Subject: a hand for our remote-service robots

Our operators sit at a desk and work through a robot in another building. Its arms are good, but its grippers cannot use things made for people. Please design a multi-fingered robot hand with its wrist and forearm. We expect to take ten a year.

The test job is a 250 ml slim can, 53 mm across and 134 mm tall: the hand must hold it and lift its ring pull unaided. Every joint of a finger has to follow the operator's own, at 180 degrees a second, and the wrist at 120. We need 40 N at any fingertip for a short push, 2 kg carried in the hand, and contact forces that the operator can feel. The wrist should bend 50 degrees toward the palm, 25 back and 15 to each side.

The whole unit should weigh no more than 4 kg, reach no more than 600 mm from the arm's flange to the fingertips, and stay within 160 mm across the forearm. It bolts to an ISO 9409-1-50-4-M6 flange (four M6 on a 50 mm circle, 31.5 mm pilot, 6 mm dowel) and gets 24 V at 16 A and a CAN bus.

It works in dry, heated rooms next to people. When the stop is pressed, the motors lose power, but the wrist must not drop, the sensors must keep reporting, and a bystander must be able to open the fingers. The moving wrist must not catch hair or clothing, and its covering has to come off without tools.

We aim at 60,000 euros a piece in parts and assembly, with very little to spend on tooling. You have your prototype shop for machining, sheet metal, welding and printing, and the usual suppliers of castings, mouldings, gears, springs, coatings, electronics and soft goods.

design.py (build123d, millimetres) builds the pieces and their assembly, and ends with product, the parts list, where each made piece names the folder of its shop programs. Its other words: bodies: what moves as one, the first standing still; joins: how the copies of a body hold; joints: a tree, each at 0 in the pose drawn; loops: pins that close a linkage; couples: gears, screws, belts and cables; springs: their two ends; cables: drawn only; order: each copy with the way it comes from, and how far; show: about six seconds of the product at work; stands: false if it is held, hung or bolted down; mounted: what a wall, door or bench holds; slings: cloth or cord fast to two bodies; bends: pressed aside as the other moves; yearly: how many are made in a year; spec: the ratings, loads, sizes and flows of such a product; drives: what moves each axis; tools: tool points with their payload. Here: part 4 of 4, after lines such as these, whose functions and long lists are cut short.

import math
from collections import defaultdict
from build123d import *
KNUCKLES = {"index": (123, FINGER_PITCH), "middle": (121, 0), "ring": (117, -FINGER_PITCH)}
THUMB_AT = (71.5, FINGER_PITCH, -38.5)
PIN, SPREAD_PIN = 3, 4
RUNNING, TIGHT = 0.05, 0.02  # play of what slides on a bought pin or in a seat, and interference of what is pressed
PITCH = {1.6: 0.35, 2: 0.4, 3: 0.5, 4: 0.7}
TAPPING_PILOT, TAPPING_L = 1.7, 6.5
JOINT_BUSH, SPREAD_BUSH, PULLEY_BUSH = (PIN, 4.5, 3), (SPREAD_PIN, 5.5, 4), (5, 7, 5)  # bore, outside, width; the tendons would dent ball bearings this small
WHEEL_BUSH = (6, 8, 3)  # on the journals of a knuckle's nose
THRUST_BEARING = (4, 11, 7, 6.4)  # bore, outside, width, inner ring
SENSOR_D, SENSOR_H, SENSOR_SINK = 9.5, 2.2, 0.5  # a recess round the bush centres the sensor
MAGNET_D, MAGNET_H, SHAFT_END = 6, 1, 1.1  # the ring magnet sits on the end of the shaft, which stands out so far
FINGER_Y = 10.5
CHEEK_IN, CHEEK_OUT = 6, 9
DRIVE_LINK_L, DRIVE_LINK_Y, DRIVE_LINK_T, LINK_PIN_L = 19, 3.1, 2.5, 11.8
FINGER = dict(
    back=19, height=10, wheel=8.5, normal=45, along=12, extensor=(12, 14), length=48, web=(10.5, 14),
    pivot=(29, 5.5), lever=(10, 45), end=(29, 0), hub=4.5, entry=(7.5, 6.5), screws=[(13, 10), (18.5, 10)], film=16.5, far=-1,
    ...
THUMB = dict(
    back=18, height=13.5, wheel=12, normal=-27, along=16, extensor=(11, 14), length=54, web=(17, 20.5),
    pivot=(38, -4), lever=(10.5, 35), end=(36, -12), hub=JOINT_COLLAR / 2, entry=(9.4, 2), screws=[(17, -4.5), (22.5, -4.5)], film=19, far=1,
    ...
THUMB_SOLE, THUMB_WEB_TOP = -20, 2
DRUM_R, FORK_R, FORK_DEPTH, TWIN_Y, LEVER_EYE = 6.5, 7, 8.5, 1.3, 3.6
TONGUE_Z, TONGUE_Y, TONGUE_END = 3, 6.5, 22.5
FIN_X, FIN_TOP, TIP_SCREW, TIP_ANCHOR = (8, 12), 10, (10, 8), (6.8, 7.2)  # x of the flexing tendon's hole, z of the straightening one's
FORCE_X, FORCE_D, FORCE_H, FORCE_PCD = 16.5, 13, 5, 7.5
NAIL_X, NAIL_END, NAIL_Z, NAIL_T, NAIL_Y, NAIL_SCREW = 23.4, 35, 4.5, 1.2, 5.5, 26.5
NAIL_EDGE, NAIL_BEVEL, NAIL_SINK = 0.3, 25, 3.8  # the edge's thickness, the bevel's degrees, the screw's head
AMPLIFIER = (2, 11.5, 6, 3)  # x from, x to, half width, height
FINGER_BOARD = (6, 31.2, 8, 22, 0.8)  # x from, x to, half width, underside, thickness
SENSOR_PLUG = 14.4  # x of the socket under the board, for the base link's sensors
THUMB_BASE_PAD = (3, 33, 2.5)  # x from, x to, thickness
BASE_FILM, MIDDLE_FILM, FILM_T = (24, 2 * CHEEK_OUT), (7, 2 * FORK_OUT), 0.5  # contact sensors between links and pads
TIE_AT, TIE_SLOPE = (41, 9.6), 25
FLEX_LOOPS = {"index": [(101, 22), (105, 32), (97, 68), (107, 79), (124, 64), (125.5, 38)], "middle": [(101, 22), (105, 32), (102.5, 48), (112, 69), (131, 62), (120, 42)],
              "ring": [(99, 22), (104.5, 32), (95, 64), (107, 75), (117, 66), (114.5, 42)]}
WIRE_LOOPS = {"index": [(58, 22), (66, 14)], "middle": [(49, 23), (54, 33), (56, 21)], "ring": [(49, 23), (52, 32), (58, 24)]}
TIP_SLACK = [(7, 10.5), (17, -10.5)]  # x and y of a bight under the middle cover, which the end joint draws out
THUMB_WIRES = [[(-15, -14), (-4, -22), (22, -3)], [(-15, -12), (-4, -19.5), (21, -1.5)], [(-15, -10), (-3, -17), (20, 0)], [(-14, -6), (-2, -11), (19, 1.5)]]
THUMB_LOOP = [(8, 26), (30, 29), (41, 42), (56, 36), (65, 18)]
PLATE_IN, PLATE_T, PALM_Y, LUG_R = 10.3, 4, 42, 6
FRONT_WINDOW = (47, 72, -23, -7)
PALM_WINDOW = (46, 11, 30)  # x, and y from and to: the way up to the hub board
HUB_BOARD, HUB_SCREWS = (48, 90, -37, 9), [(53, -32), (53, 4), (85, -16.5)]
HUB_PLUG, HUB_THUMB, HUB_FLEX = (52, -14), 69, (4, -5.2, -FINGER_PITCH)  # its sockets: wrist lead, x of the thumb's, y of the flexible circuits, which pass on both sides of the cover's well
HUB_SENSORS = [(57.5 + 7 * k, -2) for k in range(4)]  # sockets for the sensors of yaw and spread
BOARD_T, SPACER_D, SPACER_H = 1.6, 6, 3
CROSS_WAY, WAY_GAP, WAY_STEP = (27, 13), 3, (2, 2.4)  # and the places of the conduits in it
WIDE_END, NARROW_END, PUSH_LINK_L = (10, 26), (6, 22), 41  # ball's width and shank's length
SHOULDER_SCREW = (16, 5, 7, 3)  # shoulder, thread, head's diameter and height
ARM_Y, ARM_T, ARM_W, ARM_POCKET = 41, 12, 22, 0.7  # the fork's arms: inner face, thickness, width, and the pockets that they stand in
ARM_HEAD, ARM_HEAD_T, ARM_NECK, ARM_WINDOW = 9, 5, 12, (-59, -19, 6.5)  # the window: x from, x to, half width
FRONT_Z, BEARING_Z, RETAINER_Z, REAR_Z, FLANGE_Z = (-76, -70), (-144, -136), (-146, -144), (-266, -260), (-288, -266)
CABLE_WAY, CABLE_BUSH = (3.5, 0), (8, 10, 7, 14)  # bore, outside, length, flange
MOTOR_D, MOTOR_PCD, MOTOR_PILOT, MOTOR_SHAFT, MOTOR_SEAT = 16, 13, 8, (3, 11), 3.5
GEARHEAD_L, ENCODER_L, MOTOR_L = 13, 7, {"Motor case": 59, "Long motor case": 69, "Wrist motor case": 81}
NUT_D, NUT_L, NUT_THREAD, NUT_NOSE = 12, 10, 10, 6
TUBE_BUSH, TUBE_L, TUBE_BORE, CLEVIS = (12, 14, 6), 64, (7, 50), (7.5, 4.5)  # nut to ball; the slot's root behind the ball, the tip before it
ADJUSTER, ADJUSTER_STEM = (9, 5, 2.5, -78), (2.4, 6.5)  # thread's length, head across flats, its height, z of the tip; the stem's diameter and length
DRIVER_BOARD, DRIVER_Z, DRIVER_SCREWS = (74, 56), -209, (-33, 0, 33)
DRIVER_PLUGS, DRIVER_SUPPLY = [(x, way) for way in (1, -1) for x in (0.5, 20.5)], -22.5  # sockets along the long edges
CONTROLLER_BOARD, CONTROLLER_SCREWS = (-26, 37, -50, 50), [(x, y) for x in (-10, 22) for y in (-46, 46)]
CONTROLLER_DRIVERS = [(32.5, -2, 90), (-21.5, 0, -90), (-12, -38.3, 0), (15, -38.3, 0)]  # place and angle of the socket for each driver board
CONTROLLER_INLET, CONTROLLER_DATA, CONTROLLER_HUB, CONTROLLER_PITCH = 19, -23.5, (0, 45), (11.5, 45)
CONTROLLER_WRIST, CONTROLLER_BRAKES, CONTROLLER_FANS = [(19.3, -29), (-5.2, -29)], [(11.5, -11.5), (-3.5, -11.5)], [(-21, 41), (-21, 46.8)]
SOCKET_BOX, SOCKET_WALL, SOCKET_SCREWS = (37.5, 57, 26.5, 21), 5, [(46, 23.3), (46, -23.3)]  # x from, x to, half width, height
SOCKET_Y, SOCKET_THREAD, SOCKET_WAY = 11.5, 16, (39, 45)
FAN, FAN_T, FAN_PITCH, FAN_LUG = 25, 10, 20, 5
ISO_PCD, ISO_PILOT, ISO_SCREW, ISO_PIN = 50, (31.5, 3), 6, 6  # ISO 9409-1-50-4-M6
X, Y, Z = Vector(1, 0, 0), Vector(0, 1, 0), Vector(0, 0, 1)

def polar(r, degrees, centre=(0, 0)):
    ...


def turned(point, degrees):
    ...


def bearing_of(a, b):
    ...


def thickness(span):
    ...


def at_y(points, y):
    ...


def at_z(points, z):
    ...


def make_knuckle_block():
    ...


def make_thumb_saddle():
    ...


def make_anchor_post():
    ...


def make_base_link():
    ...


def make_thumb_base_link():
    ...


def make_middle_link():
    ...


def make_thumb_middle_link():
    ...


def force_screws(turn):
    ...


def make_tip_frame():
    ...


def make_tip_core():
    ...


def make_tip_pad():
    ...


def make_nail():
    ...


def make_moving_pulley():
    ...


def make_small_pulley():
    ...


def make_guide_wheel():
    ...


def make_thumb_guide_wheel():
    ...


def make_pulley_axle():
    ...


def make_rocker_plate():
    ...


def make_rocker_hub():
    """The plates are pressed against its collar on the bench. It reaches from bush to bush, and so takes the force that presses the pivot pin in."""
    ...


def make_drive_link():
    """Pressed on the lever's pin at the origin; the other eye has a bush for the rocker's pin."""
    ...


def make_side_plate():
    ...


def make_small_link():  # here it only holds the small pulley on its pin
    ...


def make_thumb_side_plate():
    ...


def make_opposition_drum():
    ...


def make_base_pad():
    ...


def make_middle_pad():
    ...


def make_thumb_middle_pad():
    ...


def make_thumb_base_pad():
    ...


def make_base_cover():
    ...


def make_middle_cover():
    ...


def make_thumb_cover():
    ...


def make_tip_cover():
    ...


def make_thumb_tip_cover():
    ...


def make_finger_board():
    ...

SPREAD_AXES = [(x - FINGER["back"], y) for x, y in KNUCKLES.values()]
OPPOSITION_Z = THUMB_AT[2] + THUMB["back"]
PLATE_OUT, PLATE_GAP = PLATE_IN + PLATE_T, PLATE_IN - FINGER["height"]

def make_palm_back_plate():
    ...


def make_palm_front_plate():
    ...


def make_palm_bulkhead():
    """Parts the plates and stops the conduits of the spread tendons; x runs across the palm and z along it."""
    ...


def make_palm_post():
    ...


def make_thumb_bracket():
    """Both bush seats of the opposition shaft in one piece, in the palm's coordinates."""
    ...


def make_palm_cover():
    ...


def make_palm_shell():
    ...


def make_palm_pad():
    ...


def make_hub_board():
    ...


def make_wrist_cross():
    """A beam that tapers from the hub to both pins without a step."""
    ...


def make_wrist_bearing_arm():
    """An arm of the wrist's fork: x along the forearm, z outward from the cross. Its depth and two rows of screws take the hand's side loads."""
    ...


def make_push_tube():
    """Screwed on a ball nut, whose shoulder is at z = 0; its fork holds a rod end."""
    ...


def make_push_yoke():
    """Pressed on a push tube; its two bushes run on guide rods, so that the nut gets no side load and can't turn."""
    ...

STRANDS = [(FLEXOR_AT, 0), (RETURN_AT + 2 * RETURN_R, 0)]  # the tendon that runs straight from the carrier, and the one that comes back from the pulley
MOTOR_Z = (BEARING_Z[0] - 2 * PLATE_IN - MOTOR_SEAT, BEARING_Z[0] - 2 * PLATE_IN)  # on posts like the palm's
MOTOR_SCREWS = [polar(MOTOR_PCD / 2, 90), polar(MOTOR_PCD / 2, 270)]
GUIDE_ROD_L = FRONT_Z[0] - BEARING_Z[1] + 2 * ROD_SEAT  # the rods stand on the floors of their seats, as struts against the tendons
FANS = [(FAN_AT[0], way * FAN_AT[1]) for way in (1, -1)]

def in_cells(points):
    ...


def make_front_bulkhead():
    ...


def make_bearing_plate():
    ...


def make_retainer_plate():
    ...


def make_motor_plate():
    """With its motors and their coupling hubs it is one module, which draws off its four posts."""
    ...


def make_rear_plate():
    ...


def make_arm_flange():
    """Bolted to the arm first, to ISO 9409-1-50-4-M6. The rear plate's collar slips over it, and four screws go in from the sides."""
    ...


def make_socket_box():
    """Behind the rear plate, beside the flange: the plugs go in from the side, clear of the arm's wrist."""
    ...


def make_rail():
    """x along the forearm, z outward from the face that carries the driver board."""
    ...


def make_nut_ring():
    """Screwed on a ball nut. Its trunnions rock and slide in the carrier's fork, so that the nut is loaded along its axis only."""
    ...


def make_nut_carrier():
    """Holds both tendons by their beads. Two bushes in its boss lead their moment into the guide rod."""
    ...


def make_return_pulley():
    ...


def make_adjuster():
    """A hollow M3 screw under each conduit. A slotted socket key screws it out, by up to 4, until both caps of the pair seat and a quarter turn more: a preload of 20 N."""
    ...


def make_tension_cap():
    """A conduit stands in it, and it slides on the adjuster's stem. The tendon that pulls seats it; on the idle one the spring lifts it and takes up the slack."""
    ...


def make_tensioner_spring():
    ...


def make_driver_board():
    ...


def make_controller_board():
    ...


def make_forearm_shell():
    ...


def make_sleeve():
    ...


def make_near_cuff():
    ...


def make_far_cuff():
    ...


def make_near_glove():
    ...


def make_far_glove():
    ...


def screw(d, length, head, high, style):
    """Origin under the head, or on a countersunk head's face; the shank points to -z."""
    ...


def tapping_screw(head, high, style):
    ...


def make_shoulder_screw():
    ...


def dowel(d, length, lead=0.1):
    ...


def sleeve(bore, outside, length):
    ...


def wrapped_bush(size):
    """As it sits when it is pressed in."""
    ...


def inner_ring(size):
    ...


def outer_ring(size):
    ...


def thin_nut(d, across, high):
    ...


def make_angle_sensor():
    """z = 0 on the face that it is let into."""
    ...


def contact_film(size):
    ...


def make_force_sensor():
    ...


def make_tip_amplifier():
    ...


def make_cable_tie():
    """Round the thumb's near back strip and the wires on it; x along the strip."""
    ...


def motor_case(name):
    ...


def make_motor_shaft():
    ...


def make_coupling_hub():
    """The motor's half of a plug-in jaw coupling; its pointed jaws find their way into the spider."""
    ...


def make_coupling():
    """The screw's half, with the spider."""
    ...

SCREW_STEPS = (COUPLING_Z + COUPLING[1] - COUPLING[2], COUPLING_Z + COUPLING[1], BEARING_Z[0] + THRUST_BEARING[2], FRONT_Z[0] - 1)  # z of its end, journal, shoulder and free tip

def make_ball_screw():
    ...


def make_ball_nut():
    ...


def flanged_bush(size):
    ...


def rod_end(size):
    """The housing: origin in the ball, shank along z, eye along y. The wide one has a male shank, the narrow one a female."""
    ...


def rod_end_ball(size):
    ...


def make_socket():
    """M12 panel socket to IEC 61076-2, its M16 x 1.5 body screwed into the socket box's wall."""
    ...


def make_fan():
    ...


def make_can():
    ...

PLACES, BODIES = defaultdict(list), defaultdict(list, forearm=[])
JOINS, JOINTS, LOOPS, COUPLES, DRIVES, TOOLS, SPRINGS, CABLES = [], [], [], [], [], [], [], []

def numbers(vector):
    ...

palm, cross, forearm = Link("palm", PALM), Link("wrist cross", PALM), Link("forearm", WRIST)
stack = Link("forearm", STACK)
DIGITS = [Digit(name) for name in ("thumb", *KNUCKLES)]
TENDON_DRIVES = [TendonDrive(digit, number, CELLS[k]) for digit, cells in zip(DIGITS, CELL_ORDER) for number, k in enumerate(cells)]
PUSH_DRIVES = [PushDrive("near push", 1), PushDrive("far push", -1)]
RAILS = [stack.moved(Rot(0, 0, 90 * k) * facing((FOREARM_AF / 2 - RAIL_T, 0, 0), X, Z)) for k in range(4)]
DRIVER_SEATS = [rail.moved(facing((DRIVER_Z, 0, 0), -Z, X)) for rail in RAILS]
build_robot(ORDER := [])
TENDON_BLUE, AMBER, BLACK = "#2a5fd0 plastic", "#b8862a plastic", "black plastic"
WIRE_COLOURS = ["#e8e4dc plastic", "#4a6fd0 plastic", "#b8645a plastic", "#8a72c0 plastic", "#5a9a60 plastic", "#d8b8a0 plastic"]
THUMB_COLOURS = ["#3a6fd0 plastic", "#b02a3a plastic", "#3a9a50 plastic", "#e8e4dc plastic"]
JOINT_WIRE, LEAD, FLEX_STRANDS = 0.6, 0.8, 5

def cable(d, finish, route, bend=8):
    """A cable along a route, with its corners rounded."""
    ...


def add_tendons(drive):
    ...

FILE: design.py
HUB_TOP, FINGER_BOARD_TOP = PLATE_OUT + SPACER_H + BOARD_T, sum(FINGER_BOARD[3:])


def to_tip(digit, y, z):
    """Under the middle cover and over the end joint to the amplifier's socket."""
    x, end = digit.kind["end"]
    return digit.middle.via((x - 5, y, z)) + digit.tip.via((-3, y, FIN_TOP + 2.3), (AMPLIFIER[0], y, FIN_TOP + 2.3))


def add_tip_lead(digit):
    y = TONGUE_Y + 0.7
    cable(JOINT_WIRE, "#b8d040 plastic", digit.tip.via((FORCE_X, FORCE_D / 2, 2.6), (FORCE_X, y, 2.6), (FORCE_X - 1, y, 8.5), (FORCE_X - 2, 4, FIN_TOP + 0.8), (AMPLIFIER[1], 4, FIN_TOP + 0.8)), 2)


def add_finger_wires(finger):
    base, middle, (x, y) = finger.base, finger.middle, KNUCKLES[finger.name]
    top, number = FINGER_BOARD_TOP + 0.8, list(KNUCKLES).index(finger.name)
    for k in range(FLEX_STRANDS):
        across = (k - FLEX_STRANDS // 2) * JOINT_WIRE
        loop = [(HUB_BOARD[1] - 2, HUB_FLEX[number] + across, HUB_TOP + 1), *((u, y + across, v) for u, v in FLEX_LOOPS[finger.name])]
        cable(JOINT_WIRE, AMBER, palm.via(*loop) + base.via((FINGER_BOARD[0] - 3, across, top + 1.5), (FINGER_BOARD[0] + 3, across, top)), 14)
    for k, colour in enumerate(WIRE_COLOURS):
        across, out = 1.3 * (k - 2.5), 1.1 * (k % 3 - 1)
        loop = [(u + out, across, v + out) for u, v in WIRE_LOOPS[finger.name]]
        slack = middle.via((1, across, 16), *((u, v, 16.3 + across / 2) for u, v in TIP_SLACK))
        cable(JOINT_WIRE, colour, base.via((FINGER_BOARD[1] - 1, 0.75 * across, top + 0.7), (46, across, 21.5), *loop) + slack + to_tip(finger, across, 16))
    sensor_y, outside, under = -CHEEK_OUT - SENSOR_H / 2, -FINGER_Y - 0.7, FINGER_BOARD[3] - 1.5
    first, second, third = (base.via((SENSOR_PLUG + k, outside, under), (SENSOR_PLUG + k, -FINGER_BOARD[2], under)) for k in (-1.5, 1.5, 0))
    cable(LEAD, BLACK, base.via((0, sensor_y, SENSOR_D / 2), (0, sensor_y, 12), (8, outside, under)) + first, 2)
    cable(LEAD, BLACK, base.via((FINGER["length"] - SENSOR_D / 2, sensor_y, 0), (41, outside, 4), (38, outside, 9), (21, outside, 15)) + second)
    near, far = (middle.via((1, way * 4.6, 15)) + base.via(*at_y(WIRE_LOOPS[finger.name][::-1], way * 4.6), (46, way * 4.6, 21.5), (FINGER_BOARD[1] - 1, way * 3.4, top + 0.7)) for way in (1, -1))
    cable(JOINT_WIRE, BLACK, middle.via((FINGER["end"][0], -8.1, SENSOR_D / 2), (26, -8.1, 8), (22, -7, 15)) + far)
    cable(LEAD, AMBER, base.via((38, 9.7, 8.9), (22, 9.7, 11.8), (17, 9.7, 19.5), (SENSOR_PLUG, 9.7, top + 1), (SENSOR_PLUG, outside, top + 1)) + third, 3)
    cable(LEAD, AMBER, middle.via((5.5, 9.9, 0.5), (3, 9.9, 7), (5.5, 6, 8)) + near, 4)


def add_palm_wires():
    """From the sensors under the front plate, up through its window and the back plate's, to the hub."""
    ways = ([(30, 0)], [(108, 21), (106, 13), (98, 6.5), (90, 1)], [(90, 0)], [(90, -25), (76, -20)])
    for k, (axis, way, plug) in enumerate(zip([(0, 0), *SPREAD_AXES], ways, HUB_SENSORS)):
        rise, window = (FRONT_WINDOW[0] + 2, FRONT_WINDOW[3] - 4 - k), (PALM_WINDOW[0] + 2.5, PALM_WINDOW[1] + 3.5 + k)
        below = at_z([polar(SENSOR_D / 2, bearing_of(axis, way[0]), axis), *way, rise], -PLATE_OUT - SENSOR_H / 2)
        cable(LEAD, BLACK, palm.via(*below, *at_z([rise, window], PLATE_IN - 2), *at_z([window, plug], HUB_TOP + 9), (*plug, HUB_TOP + 4)), 3)


def from_hub(k):
    """From the hub board down through the window of the back plate."""
    x, y, pin = PALM_WINDOW[0] + 2.5, PALM_WINDOW[1] + 8 + 0.7 * k, HUB_THUMB + 0.9 * (k - 6)
    return palm.via((pin, HUB_BOARD[3], HUB_TOP + 1.5), (pin, y - 3, HUB_TOP + 2), (x, y, HUB_TOP + 2), (x, y, 4))


def add_thumb_wires(thumb):
    base, middle, side_y = thumb.base, thumb.middle, -CHEEK_OUT - 1.5
    for k, (colour, bow) in enumerate(zip(THUMB_COLOURS, THUMB_WIRES)):
        tie = [(TIE_AT[0] - 4 + 0.3 * k, side_y, TIE_AT[1] + 0.6 + 0.8 * k), (THUMB["length"] - 6, side_y + 0.4, 1.5 + 0.9 * k), (THUMB["length"] - SENSOR_D / 2, side_y + 0.4, 0.8 * k - 1.2)]
        cable(1.1, colour, from_hub(k) + palm.via((62, 40.5, -1 - k), (74, 40.5, -6 - k)) + base.via(*at_y(bow, side_y - 1.3), *tie), 12)
    for k, colour in enumerate(WIRE_COLOURS):
        across, out = 1.3 * (k - 2.5), 1.1 * (k % 3 - 1)
        loop = [(u + out, across, v + out) for u, v in THUMB_LOOP]
        cable(JOINT_WIRE, colour, from_hub(k + 4) + palm.via((43, 34 + across / 3, -4), (43, 34 + across / 3, -24)) + base.via(*loop) + middle.via((-1, across, 4.2)) + to_tip(thumb, across, 4.2), 12)
    sensor_y = -CHEEK_OUT - SENSOR_H / 2
    cable(LEAD, THUMB_COLOURS[2], from_hub(10) + palm.via((42.5, 39, -3), (42.5, 40, -13)) + base.via((-2, sensor_y - 1, 20), (3, sensor_y, 10), (2, sensor_y, 4.3)))
    cable(LEAD, BLACK, from_hub(11) + palm.via((42.5, 33, -3), (42.5, 33, -15), (48.6, 36, OPPOSITION_Z), (48.6, THUMB_AT[1] + SENSOR_D / 2, OPPOSITION_Z)), 3)
    x, z = THUMB["end"]
    near, far = (middle.via((-1, way * 4.6, 4.2)) + base.via(*at_y(THUMB_LOOP[::-1], way * 4.6)) + palm.via((43, 34 - 1.5 * way, -24), (43, 34 - 1.5 * way, -4)) + from_hub(12)[::-1] for way in (1, -1))
    cable(JOINT_WIRE, BLACK, middle.via((x, -8.1, z + SENSOR_D / 2), (x - 3, -8.1, -5), (x - 5, -5, 4)) + far, 12)
    floor, heel = z - FORK_R - FILM_T / 2, (sum(THUMB_BASE_PAD[:2]) - BASE_FILM[0]) / 2
    cable(FILM_T, AMBER, middle.via((THUMB["film"] - MIDDLE_FILM[0] / 2, 6.5, floor), (8, 6.5, floor), (8, 6.5, 4)) + near, 3)
    cable(FILM_T, AMBER, base.via((heel, -7, THUMB_SOLE - FILM_T / 2), *at_y(THUMB_WIRES[0][1::-1], side_y)) + palm.via((74, 39.5, -6), (62, 39.5, -1)) + from_hub(0)[::-1], 12)


def add_forearm_wires():
    plug, edge = SPACER_H + BOARD_T + 2.6, DRIVER_BOARD[1] / 2
    board = REAR_Z[1] + SPACER_H + BOARD_T
    low, high = board + 11, MOTOR_Z[0] - MOTOR_L["Long motor case"] - 3.5  # the two levels at which leads cross behind the motors

    def into(socket, level=low):
        return stack.via((*socket[:2], level), (*socket[:2], board + 6))

    for k, (seat, socket) in enumerate(zip(DRIVER_SEATS, CONTROLLER_DRIVERS)):  # a board for each digit
        quarter = stack.moved(Rot(0, 0, 90 * k))
        motors = sorted(((*turned((drive.x, drive.y), -90 * k), drive.end) for drive in TENDON_DRIVES if drive.digit is DIGITS[k]), key=lambda motor: -motor[1])
        for (along, way), (x, y, end) in zip(DRIVER_PLUGS, motors):
            lane = (45 + along / 8, way * (edge + 5))
            cable(2.4, BLACK, quarter.via((x, y, end), (x, y, high), (41, y, high), (*lane, high), (*lane, DRIVER_Z + along)) + seat.via((along, way * edge, plug)), 4)
        cable(3, "red plastic", into(socket)[::-1] + quarter.via((30, 38, low), (46, edge + 9, low), (46, edge + 9, DRIVER_Z + DRIVER_SUPPLY)) + seat.via((DRIVER_SUPPLY, edge, plug)), 5)
    for drive, socket, brake in zip(PUSH_DRIVES, CONTROLLER_WRIST, CONTROLLER_BRAKES):
        for d, to, level in ((2.4, socket, low), (1.5, brake, high)):
            cable(d, BLACK, stack.via(*((drive.x + MOTOR_D / 2 + out, drive.y, level) for out in (0, 5))) + into(to, level), 4)
    slot, mouth, behind = sum(SOCKET_WAY) / 2, CONTROLLER_BOARD[1], REAR_Z[0] - SOCKET_BOX[3] / 2
    for way, y, colour in ((1, CONTROLLER_INLET, "red plastic"), (-1, CONTROLLER_DATA, "blue plastic")):
        across = at_z([(slot, way * SOCKET_Y), (mouth + 17, way * SOCKET_Y), (mouth + 17, y), (mouth, y)], REAR_Z[1] + plug)
        cable(4, colour, stack.via((SOCKET_WAY[1], way * SOCKET_Y, behind), (slot, way * SOCKET_Y, behind), *across), 4)
    for (x, y), socket, lane in zip(FANS, CONTROLLER_FANS, (-29.5, -27.5)):
        for way, colour in ((-1, "red plastic"), (1, BLACK)):
            start, pin, level = (x + FAN / 2, y - 1.5 * way), (socket[0] + way, socket[1]), board + 2 + way
            cable(1.1, colour, stack.via(*at_z([start, (lane, start[1]), (lane, pin[1])], level), *at_z([(lane, pin[1]), pin], level + 8), (*pin, board + 6)), 3)
    hub, pitch = (into(socket, board + 8)[::-1] + stack.via((socket[0], 38, board + 8), (CABLE_WAY[0], 30, low), (CABLE_WAY[0], y, low), (CABLE_WAY[0], y, FRONT_Z[1] + 14))
                  for socket, y in ((CONTROLLER_HUB, 1.2), (CONTROLLER_PITCH, -2)))
    window, beside = (PALM_WINDOW[0], PALM_WINDOW[1] + 4), CROSS_WAY[0] / 2 - 2
    over = at_z([(HUB_PLUG[0], -2), HUB_PLUG], HUB_TOP + 12)
    cable(3, BLACK, hub + cross.via((-22, beside, 0), (15, beside, 0)) + palm.via((*window, 0), (*window, HUB_TOP + 6), *over, (*HUB_PLUG, HUB_TOP + 6)))
    sensor_y, outside = -ARM_Y - ARM_HEAD_T - SENSOR_H / 2, -ARM_Y - ARM_T - 1
    cable(1.5, BLACK, pitch + forearm.via((-42, -36, -3), (-28, outside, 0), (1 - ARM_NECK, outside, 0), (-8, sensor_y, 0), (-SENSOR_D / 2, sensor_y, 0)), 4)


for tendon_drive in TENDON_DRIVES:
    add_tendons(tendon_drive)
for one_digit in DIGITS:
    add_tip_lead(one_digit)
    (add_finger_wires if one_digit.kind is FINGER else add_thumb_wires)(one_digit)
add_palm_wires()
add_forearm_wires()


# ---------------------------------------------------------------- The product


def copies(piece, shape):
    return [place * shape for place in PLACES[piece]]


if __name__ == "__main__":
    assembly = Compound(children=[
        *copies("Thumb base link", make_thumb_base_link()),  # Thumb base link
        *copies("Moving pulley", make_moving_pulley()),  # Moving pulley
        *copies("Pulley axle", make_pulley_axle()),  # Pulley axle
        *copies("Small pulley", make_small_pulley()),  # Small pulley
        *copies("Thumb side plate", make_thumb_side_plate()),  # Thumb side plate
        *copies("Thumb middle link", make_thumb_middle_link()),  # Thumb middle link
        *copies("Tip frame", make_tip_frame()),  # Tip frame
        *copies("Force sensor", make_force_sensor()),  # Force sensor
        *copies("Tip core", make_tip_core()),  # Tip core
        *copies("Tip pad", make_tip_pad()),  # Tip pad
        *copies("Nail", make_nail()),  # Nail
        *copies("Tip amplifier", make_tip_amplifier()),  # Tip amplifier
        *copies("Angle sensor", make_angle_sensor()),  # Angle sensor
        *copies("Magnet", sleeve(PIN + RUNNING, MAGNET_D, MAGNET_H)),  # Magnet
        *copies("Spread magnet", sleeve(SPREAD_PIN + RUNNING, MAGNET_D, MAGNET_H)),  # Spread magnet
        *copies("Base film", contact_film(BASE_FILM)),  # Base film
        *copies("Middle film", contact_film(MIDDLE_FILM)),  # Middle film
        *copies("Drive link", make_drive_link()),  # Drive link
        *copies("Rocker plate", make_rocker_plate()),  # Rocker plate
        *copies("Rocker hub", make_rocker_hub()),  # Rocker hub
        *copies("Anchor post", make_anchor_post()),  # Anchor post
        *copies("Thumb guide wheel", make_thumb_guide_wheel()),  # Thumb guide wheel
        *copies("Thumb saddle", make_thumb_saddle()),  # Thumb saddle
        *copies("Thumb base pad", make_thumb_base_pad()),  # Thumb base pad
        *copies("Thumb middle pad", make_thumb_middle_pad()),  # Thumb middle pad
        *copies("Thumb tip cover", make_thumb_tip_cover()),  # Thumb tip cover
        *copies("Thumb cover", make_thumb_cover()),  # Thumb cover
        *copies("Cable tie", make_cable_tie()),  # Cable tie
        *copies("Opposition drum", make_opposition_drum()),  # Opposition drum
        *copies("Base link", make_base_link()),  # Base link
        *copies("Side plate", make_side_plate()),  # Side plate
        *copies("Small link", make_small_link()),  # Small link
        *copies("Middle link", make_middle_link()),  # Middle link
        *copies("Guide wheel", make_guide_wheel()),  # Guide wheel
        *copies("Knuckle block", make_knuckle_block()),  # Knuckle block
        *copies("Base pad", make_base_pad()),  # Base pad
        *copies("Middle pad", make_middle_pad()),  # Middle pad
        *copies("Tip cover", make_tip_cover()),  # Tip cover
        *copies("Middle cover", make_middle_cover()),  # Middle cover
        *copies("Base cover", make_base_cover()),  # Base cover
        *copies("Finger board", make_finger_board()),  # Finger board
        *copies("Motor shaft", make_motor_shaft()),  # Motor shaft
        *copies("Motor case", motor_case("Motor case")),  # Motor case
        *copies("Long motor case", motor_case("Long motor case")),  # Long motor case
        *copies("Wrist motor case", motor_case("Wrist motor case")),  # Wrist motor case
        *copies("Long motor shaft", make_motor_shaft()),  # Long motor shaft
        *copies("Wrist motor shaft", make_motor_shaft()),  # Wrist motor shaft
        *copies("Ball screw", make_ball_screw()),  # Ball screw
        *copies("Ball nut", make_ball_nut()),  # Ball nut
        *copies("Bearing plate", make_bearing_plate()),  # Bearing plate
        *copies("Return pulley", make_return_pulley()),  # Return pulley
        *copies("Nut carrier", make_nut_carrier()),  # Nut carrier
        *copies("Nut ring", make_nut_ring()),  # Nut ring
        *copies("Push tube", make_push_tube()),  # Push tube
        *copies("Push yoke", make_push_yoke()),  # Push yoke
        *copies("Rod end", rod_end(NARROW_END)),  # Rod end
        *copies("Rod end ball", rod_end_ball(NARROW_END)),  # Rod end ball
        *copies("Wide rod end", rod_end(WIDE_END)),  # Wide rod end
        *copies("Wide rod end ball", rod_end_ball(WIDE_END)),  # Wide rod end ball
        *copies("Retainer plate", make_retainer_plate()),  # Retainer plate
        *copies("Coupling", make_coupling()),  # Coupling
        *copies("Coupling hub", make_coupling_hub()),  # Coupling hub
        *copies("Motor post", make_palm_post()),  # Motor post
        *copies("Motor plate", make_motor_plate()),  # Motor plate
        *copies("Palm front plate", make_palm_front_plate()),  # Palm front plate
        *copies("Palm bulkhead", make_palm_bulkhead()),  # Palm bulkhead
        *copies("Palm post", make_palm_post()),  # Palm post
        *copies("Thumb bracket", make_thumb_bracket()),  # Thumb bracket
        *copies("Palm back plate", make_palm_back_plate()),  # Palm back plate
        *copies("Wrist cross", make_wrist_cross()),  # Wrist cross
        *copies("Hub board", make_hub_board()),  # Hub board
        *copies("Palm shell", make_palm_shell()),  # Palm shell
        *copies("Palm pad", make_palm_pad()),  # Palm pad
        *copies("Palm cover", make_palm_cover()),  # Palm cover
        *copies("Wrist bearing arm", make_wrist_bearing_arm()),  # Wrist bearing arm
        *copies("Front bulkhead", make_front_bulkhead()),  # Front bulkhead
        *copies("Adjuster", make_adjuster()),  # Adjuster
        *copies("Tensioner spring", make_tensioner_spring()),  # Tensioner spring
        *copies("Tension cap", make_tension_cap()),  # Tension cap
        *copies("Rear plate", make_rear_plate()),  # Rear plate
        *copies("Power socket", make_socket()),  # Power socket
        *copies("Data socket", make_socket()),  # Data socket
        *copies("Fan", make_fan()),  # Fan
        *copies("Socket box", make_socket_box()),  # Socket box
        *copies("Controller board", make_controller_board()),  # Controller board
        *copies("Rail", make_rail()),  # Rail
        *copies("Driver board", make_driver_board()),  # Driver board
        *copies("Arm flange", make_arm_flange()),  # Arm flange
        *copies("Forearm shell", make_forearm_shell()),  # Forearm shell
        *copies("Sleeve", make_sleeve()),  # Sleeve
        *copies("Near cuff", make_near_cuff()),  # Near cuff
        *copies("Near glove", make_near_glove()),  # Near glove
        *copies("Far cuff", make_far_cuff()),  # Far cuff

        *copies("Far glove", make_far_glove()),  # Far glove
        *copies("Can", make_can()),  # Can
        *copies("Bright screw M1.6x3", screw(1.6, 3, 3.2, 1.3, "pan")),  # Bright screw M1.6x3
        *copies("Bright screw M2x5", screw(2, 5, 4, 1.6, "pan")),  # Bright screw M2x5
        *copies("Button screw M3x8", screw(3, 8, 5.7, 1.65, "button")),  # Button screw M3x8
        *copies("Cable bush", flanged_bush(CABLE_BUSH)),  # Cable bush
        *copies("Cap screw M2x10", screw(2, 10, 3.8, 2, "cap")),  # Cap screw M2x10
        *copies("Cap screw M2x6", screw(2, 6, 3.8, 2, "cap")),  # Cap screw M2x6
        *copies("Cap screw M3x12", screw(3, 12, 5.5, 3, "cap")),  # Cap screw M3x12
        *copies("Cover screw M1.6x4", screw(1.6, 4, 3.2, 1.3, "pan")),  # Cover screw M1.6x4
        *copies("Cover screw M1.6x5", screw(1.6, 5, 3.2, 1.3, "pan")),  # Cover screw M1.6x5
        *copies("Guide rod", dowel(SPREAD_PIN, GUIDE_ROD_L, 0.15)),  # Guide rod
        *copies("Joint bush", wrapped_bush(JOINT_BUSH)),  # Joint bush
        *copies("Link pin", dowel(PIN, LINK_PIN_L)),  # Link pin
        *copies("Nail screw", tapping_screw(NAIL_SINK, 0, "sunk")),  # Nail screw
        *copies("Pan screw M2x6", screw(2, 6, 4, 1.6, "pan")),  # Pan screw M2x6
        *copies("Pin 3x10", dowel(3, 10)),  # Pin 3x10
        *copies("Pin 3x16", dowel(3, 16)),  # Pin 3x16
        *copies("Pin 3x20", dowel(3, 20)),  # Pin 3x20
        *copies("Pin 3x6", dowel(3, 6)),  # Pin 3x6
        *copies("Pin 4x10", dowel(4, 10)),  # Pin 4x10
        *copies("Pin 4x12", dowel(4, 12)),  # Pin 4x12
        *copies("Pin 4x18", dowel(4, 18)),  # Pin 4x18
        *copies("Pin 4x30", dowel(4, 30)),  # Pin 4x30
        *copies("Pin 4x40", dowel(4, 40)),  # Pin 4x40
        *copies("Pulley bush", wrapped_bush(PULLEY_BUSH)),  # Pulley bush
        *copies("Shoulder screw", make_shoulder_screw()),  # Shoulder screw
        *copies("Spacer", sleeve(3.2, SPACER_D, SPACER_H)),  # Spacer
        *copies("Spread bush", wrapped_bush(SPREAD_BUSH)),  # Spread bush
        *copies("Sunk screw M2x5", screw(2, 5, 4.48, 0, "sunk")),  # Sunk screw M2x5
        *copies("Sunk screw M3x10", screw(3, 10, 6.72, 0, "sunk")),  # Sunk screw M3x10
        *copies("Sunk screw M3x6", screw(3, 6, 6.72, 0, "sunk")),  # Sunk screw M3x6
        *copies("Sunk screw M4x10", screw(4, 10, 8.96, 0, "sunk")),  # Sunk screw M4x10
        *copies("Tapping screw", tapping_screw(4.2, 1.83, "pan")),  # Tapping screw
        *copies("Thin nut M4", thin_nut(4, 7, 2)),  # Thin nut M4
        *copies("Thrust bearing inner ring", inner_ring(THRUST_BEARING)),  # Thrust bearing inner ring
        *copies("Thrust bearing outer ring", outer_ring(THRUST_BEARING)),  # Thrust bearing outer ring
        *copies("Tube bush", wrapped_bush(TUBE_BUSH)),  # Tube bush
        *copies("Wheel bush", wrapped_bush(WHEEL_BUSH)),  # Wheel bush
    ])


def made(material, finish, *names):
    return {name: {"folder": name.lower().replace(" ", "_"), "material": material, "finish": finish} for name in names}


def thread(d, pitch, start, end, male=False):
    return {"male": male, "d": d, "pitch": pitch, "from": numbers(start), "to": numbers(end)}


def tapped(d, spots, along, depth):
    return [thread(d, PITCH[d], spot, Vector(spot) + along * depth) for spot in spots]


def unit(name, finish, grams, **more):
    return {"bought": name, "finish": finish, "grams": grams, **more}


def hardened(name, d, length):
    return unit(f"hardened {name} {d} h6 x {length}, steel", "ground steel", round(0.0062 * d * d * length, 2), material="hardened steel, 60 HRC")


def lined_bush(size, grams):
    return unit("wrapped composite bush {} x {} x {}".format(*size), "tin-plated steel", grams, material="mild steel strip with sintered bronze and PTFE lining")


MOTORS = {  # name, grams
    "Motor": ("brushless planetary gear motor 16 mm, 30 W size, slow 24 V winding of 5.3 ohm, 7.5 mN m, 11.5 mN m/A, 6.6:1, with encoder", 62),
    "Long motor": ("brushless planetary gear motor 16 mm, 60 W size, slow 24 V winding of 1.7 ohm, 16 mN m, 11.5 mN m/A, 3.9:1, with encoder", 84),
    "Wrist motor": ("brushless planetary gear motor 16 mm, 60 W size, slow 24 V winding of 1.7 ohm, 16 mN m, 11.5 mN m/A, 5.3:1, with encoder and spring-applied brake", 104)}
ROD_ENDS = {"Rod end": "rod end M4 female, bore 4, PTFE lined", "Wide rod end": "high-misalignment rod end M4 male, bore 4, 25 degrees, PTFE lined"}
BALL_SCREW = "miniature ball screw and nut 6 x 1, ends machined"
THRUST = "miniature double-row angular contact bearing 4 x 11 x 7"
BLACK_METAL = "black anodised"

PIECES = {
    **made("aluminium 7075-T6", BLACK_METAL, "Base link", "Middle link", "Thumb base link", "Thumb bracket", "Palm back plate", "Palm front plate", "Palm bulkhead", "Palm post",
           "Wrist cross", "Wrist bearing arm", "Push tube"),
    **made("aluminium 7075-T6", "aluminium", "Thumb middle link", "Opposition drum", "Nut carrier", "Nut ring", "Push yoke", "Retainer plate",
           "Moving pulley", "Small pulley", "Return pulley", "Guide wheel", "Thumb guide wheel", "Rocker hub"),
    **made("aluminium 6061-T6", "aluminium", "Front bulkhead", "Bearing plate", "Motor plate", "Rear plate", "Rail", "Arm flange", "Socket box"),
    **made("stainless steel 303", "stainless steel", "Tip frame", "Adjuster", "Tension cap"),
    **made("spring steel", "steel", "Tensioner spring"),
    **made("stainless steel 304", "blackened steel", "Side plate", "Thumb side plate", "Small link"),
    **made("alloy steel 42CrMo4", "blackened steel", "Knuckle block", "Thumb saddle", "Anchor post", "Rocker plate", "Drive link"),  # stock bought quenched and tempered
    **made("alloy steel 42CrMo4", "nickel", "Pulley axle"),
    **made("stainless spring steel 301", "stainless steel", "Nail"),
    **made("PA12", "#1c1c1e plastic", "Base cover", "Middle cover", "Thumb cover", "Tip cover", "Thumb tip cover", "Tip core", "Palm cover", "Palm shell", "Forearm shell"),
    **made("rubber", "black rubber", "Base pad", "Middle pad", "Thumb base pad", "Thumb middle pad", "Tip pad", "Palm pad"),
    **made("fabric", "black fabric", "Sleeve", "Near cuff", "Far cuff", "Near glove", "Far glove"),
    **made("FR4", "green plastic", "Finger board", "Hub board", "Driver board", "Controller board"),
    **{f"Pin {d}x{length}": hardened("dowel pin", d, length) for d, length in ((3, 6), (3, 10), (3, 16), (3, 20), (4, 10), (4, 12), (4, 18), (4, 30), (4, 40))},
    **{f"{name} {size}": {"bought": f"{norm} {size}", "finish": "blackened steel"} for name, norm, sizes in (
        ("Cover screw", "ISO7045", ("M1.6x4", "M1.6x5")), ("Pan screw", "ISO7045", ("M2x6",)), ("Sunk screw", "ISO10642", ("M2x5", "M3x6", "M3x10", "M4x10")),
        ("Button screw", "ISO7380", ("M3x8",)), ("Cap screw", "ISO4762", ("M2x6", "M2x10", "M3x12"))) for size in sizes},
    "Joint bush": lined_bush(JOINT_BUSH, 0.2),
    "Spread bush": lined_bush(SPREAD_BUSH, 0.35),
    "Pulley bush": lined_bush(PULLEY_BUSH, 0.7),
    "Wheel bush": lined_bush(WHEEL_BUSH, 0.5),
    "Tube bush": lined_bush(TUBE_BUSH, 1.8),
    "Thrust bearing inner ring": unit(THRUST, "steel", 1),
    "Thrust bearing outer ring": unit(THRUST, "steel", 2.5),
    "Bright screw M2x5": {"bought": "ISO7045 M2x5", "finish": "stainless steel"},
    "Tapping screw": {"bought": f"TAPPING 2.2x{TAPPING_L}", "finish": "blackened steel"},
    "Bright screw M1.6x3": {"bought": "ISO7045 M1.6x3", "finish": "stainless steel"},
    "Nail screw": unit(f"countersunk tapping screw ISO 7050, ST2.2 x {TAPPING_L}", "blackened steel", 0.15, threads=[thread(2.2, -0.8, (0, 0, -NAIL_T), (0, 0, -TAPPING_L), True)]),
    "Shoulder screw": unit("shoulder screw 4 x 16, M3, class 12.9", "blackened steel", 2.5, threads=[thread(3, PITCH[3], (0, 0, -SHOULDER_SCREW[0]), (0, 0, -sum(SHOULDER_SCREW[:2])), True)]),
    "Thin nut M4": {"bought": "ISO4035 M4"},
    "Guide rod": hardened("shaft", SPREAD_PIN, GUIDE_ROD_L),
    "Link pin": hardened("needle roller", PIN, LINK_PIN_L),
    **{name: unit(f"ring magnet {MAGNET_D} x {bore} x {MAGNET_H}, magnetised across", "nickel", 0.15) for name, bore in (("Magnet", PIN), ("Spread magnet", SPREAD_PIN))},
    **{name: unit("force-sensing resistor film on steel backing, {} x {}, with tail".format(*size), AMBER, grams) for name, size, grams in (("Base film", BASE_FILM, 1.1), ("Middle film", MIDDLE_FILM, 0.3))},
    "Spacer": unit("aluminium round spacer M3 x 3, plain, outside 6", "aluminium", 0.2),
    "Cable bush": unit("flanged plain bush 8 x 10 x 7, flange 14, plastic", "black plastic", 0.6),
    "Cable tie": unit("cable tie 2.5 x 100, nylon, 80 N", "#d8dcc0 plastic", 0.1, material="PA6", flexible=True),
    "Angle sensor": unit("magnetic angle sensor module 9.5 x 2.7, 3.3 V", "stainless steel", 0.4, inside="black plastic"),
    "Force sensor": unit("six-axis force sensor 13 x 5, 150 N and 1.5 N m, with overload stops", "stainless steel", 3.8, threads=tapped(2, at_z(force_screws(0), TONGUE_Z), -Z, 3.5) + tapped(2, at_z(force_screws(60), TONGUE_Z - FORCE_H), Z, 3)),
    "Tip amplifier": unit("strain gauge amplifier module for the force sensor, 3.3 V", "#d8d0c0 plastic", 0.6),
    **{name + " case": unit(sold, "stainless steel", grams, threads=tapped(2, at_z(MOTOR_SCREWS, 0), -Z, 3.5)) for name, (sold, grams) in MOTORS.items()},
    **{name + " shaft": unit(sold, "steel", 0.9) for name, (sold, _) in MOTORS.items()},
    **{name: unit("plug-in jaw coupling with clamp hubs 3 x 3, 10 x 15", "aluminium", 1.2) for name in ("Coupling", "Coupling hub")},
    "Ball screw": unit(BALL_SCREW, "steel", 14, threads=[thread(4, PITCH[4], (0, 0, SCREW_STEPS[1]), (0, 0, BEARING_Z[0] + 1), True)]),
    "Ball nut": unit(BALL_SCREW, "steel", 8, threads=[thread(NUT_THREAD, 1, (0, 0, 0), (0, 0, NUT_NOSE), True)]),
    "Rod end": unit(ROD_ENDS["Rod end"], "zinc steel", 6, threads=tapped(4, [(0, 0, NARROW_END[1])], -Z, 10)),
    "Wide rod end": unit(ROD_ENDS["Wide rod end"], "zinc steel", 5, threads=[thread(4, PITCH[4], (0, 0, 10), (0, 0, WIDE_END[1]), True)]),
    **{name + " ball": unit(sold, "steel", 2) for name, sold in ROD_ENDS.items()},
    "Power socket": unit("circular connector M12 L, 5 pins, panel, 63 V 16 A", "nickel", 16, threads=[thread(SOCKET_THREAD, 1.5, (0, 0, 0), (0, 0, -12), True)]),
    "Data socket": unit("circular connector M12 A, 8 pins, panel, 30 V 2 A", "nickel", 16, threads=[thread(SOCKET_THREAD, 1.5, (0, 0, 0), (0, 0, -12), True)]),
    "Fan": unit("axial fan 25 x 25 x 10, 24 V 1.2 W, 6 m3/h", "black plastic", 7),
    "Can": unit("slim drink can 250 ml, 53 x 134", "aluminium", 270, prop=True),
}
PIECES["Adjuster"]["threads"] = [thread(3, PITCH[3], (0, 0, 0), (0, 0, ADJUSTER[0]), True)]
PIECES["Front bulkhead"]["threads"] = tapped(3, at_z(in_cells(STRANDS), 0), Z, thickness(FRONT_Z))
PIECES["Motor post"] = PIECES["Palm post"]


def pose(seconds, **angles):
    wrist = dict(zip(("wrist pitch", "wrist yaw"), angles.pop("wrist")))
    return {"move": {**wrist, **{joint: angle for digit in DIGITS if digit.name in angles for joint, angle in zip(digit.joints, angles[digit.name])}}, "seconds": seconds}


REST = (0, 0, 0, 0)

product = {
    "name": "Tendon-driven robot hand with wrist and forearm",
    "yearly": 10,
    "pieces": PIECES,
    "bodies": dict(BODIES),
    "joins": JOINS,
    "joints": JOINTS[::-1],  # ranges are each joint's own: a finger spreads past about 10 degrees only if its neighbour moves too, which the controller sees to
    "loops": LOOPS,
    "couples": COUPLES,  # the leverage of a middle joint changes along its range: the couples take the mean
    "drives": DRIVES,  # the rated torques count on the fans
    "tools": TOOLS,
    "springs": SPRINGS,
    "slings": [[f"{half} glove-1", "forearm", "palm"] for half in ("Near", "Far")],
    "bends": [["Near glove-1", copy] for copy in ("Thumb saddle-1", "Thumb guide wheel-1", "Thumb guide wheel-2", "Thumb base link-1", "Pin 3x20-1", "Pin 3x20-3", "Moving pulley-1", "Pulley bush-1", "Pulley axle-1", "Small pulley-1", "Thumb side plate-1")],
    # Supply: 24 V, 16 A, from the arm through the power socket (16 A) to a 15 A fuse on the controller board. The controller holds the sum of all currents to 14 A;
    #   a motor that stands at its peak torque takes only 0.4 A of that.
    # Motor rail: from that fuse through the stop switch, which opens when the stop button on the operator's desk (two channels, through the data socket)
    #   is pressed or the watchdog runs out. Red leads take it to the four driver boards, each behind a 7 A fuse and on three 3 A contacts a pole.
    # Logic rail: 24 V, 1 A, fused on the controller board ahead of the stop switch, so that it stays on after a stop. Each driver board makes its 3.3 V of it,
    #   and the controller 5 V, 0.6 A for itself and the hub.
    # 16 tendon motors with their encoders: one black lead each to the driver board of their digit, which has two of 1.2 A and two of 2 A peak, 6.4 A in all,
    #   on bridges of 2.5 A and contacts of 2 A; the boards share a CAN bus in the red leads.
    # 2 wrist motors (2 A peak) with their encoders: a black lead each to a bridge on the controller board, behind a 5 A fuse.
    # 2 wrist brakes (60 mA each, 0.5 A fuse): a thin black lead each to a switch on the controller board. They hang on the motor rail, and so close at a stop.
    # Pitch sensor: 3.3 V, a thin black lead to the controller board.
    # Hub board: 5 V and CAN in the black lead through the wrist's cross. It reads the sensors of yaw and spread (black leads), the thumb's sensors by the
    #   coloured wires, and the three finger boards by the amber flexible circuits.
    # Finger board: three angle sensors (black leads), the pads' contact films (amber tails) and the tip's force sensor with its amplifier (coloured wires).
    # 2 fans (logic rail, 50 mA each): a red and a black lead each to the controller board. They blow out at the rear plate, 7 to 8 m3/h:
    #   room air comes in by the glove and the front bulkhead, passes the tendons first, and is then warmed by motors and boards, 14 K in a firm grasp and 21 K with all drives at their rating.
    # The digits have no brakes: after a stop they can be opened by hand.
    "cables": CABLES,
    "order": ORDER,
    "show": [
        pose(0.8, wrist=(0, 0), index=(0, -8, -4, -6), thumb=(0, -12, 0, 0)),
        pose(1.2, wrist=(-16, 0), thumb=(-60, -20, -45, 0), index=(15, -10, -65, -24), middle=(0, 6, -32, 9), ring=(-15, 6, -32, 9)),
        pose(1.2, wrist=(-18, 10), thumb=(-50, -20, -30, 40), index=(0, 55, 5, 25), middle=(0, 70, 40, 55), ring=(0, 70, 40, 55)),
        pose(1.2, wrist=(-16, -10), thumb=(-30, -20, -45, 0), index=(10, -10, -65, -24), middle=(8, 6, -32, 9), ring=(-5, 6, -32, 9)),
        pose(1, wrist=(0, 0), thumb=(0, -12, 0, 0), index=(0, -8, -4, -6), middle=REST, ring=REST),
        pose(0.8, wrist=(0, 0), index=REST, thumb=REST)],
    "stands": False,
    "mounted": ["Arm flange-1"],  # on the robot's arm
    "spec": {"grams": 4000, "volts": 24, "watts": 384, "mates": [["Arm flange-1", f"PCD {ISO_PCD}"]]},
}
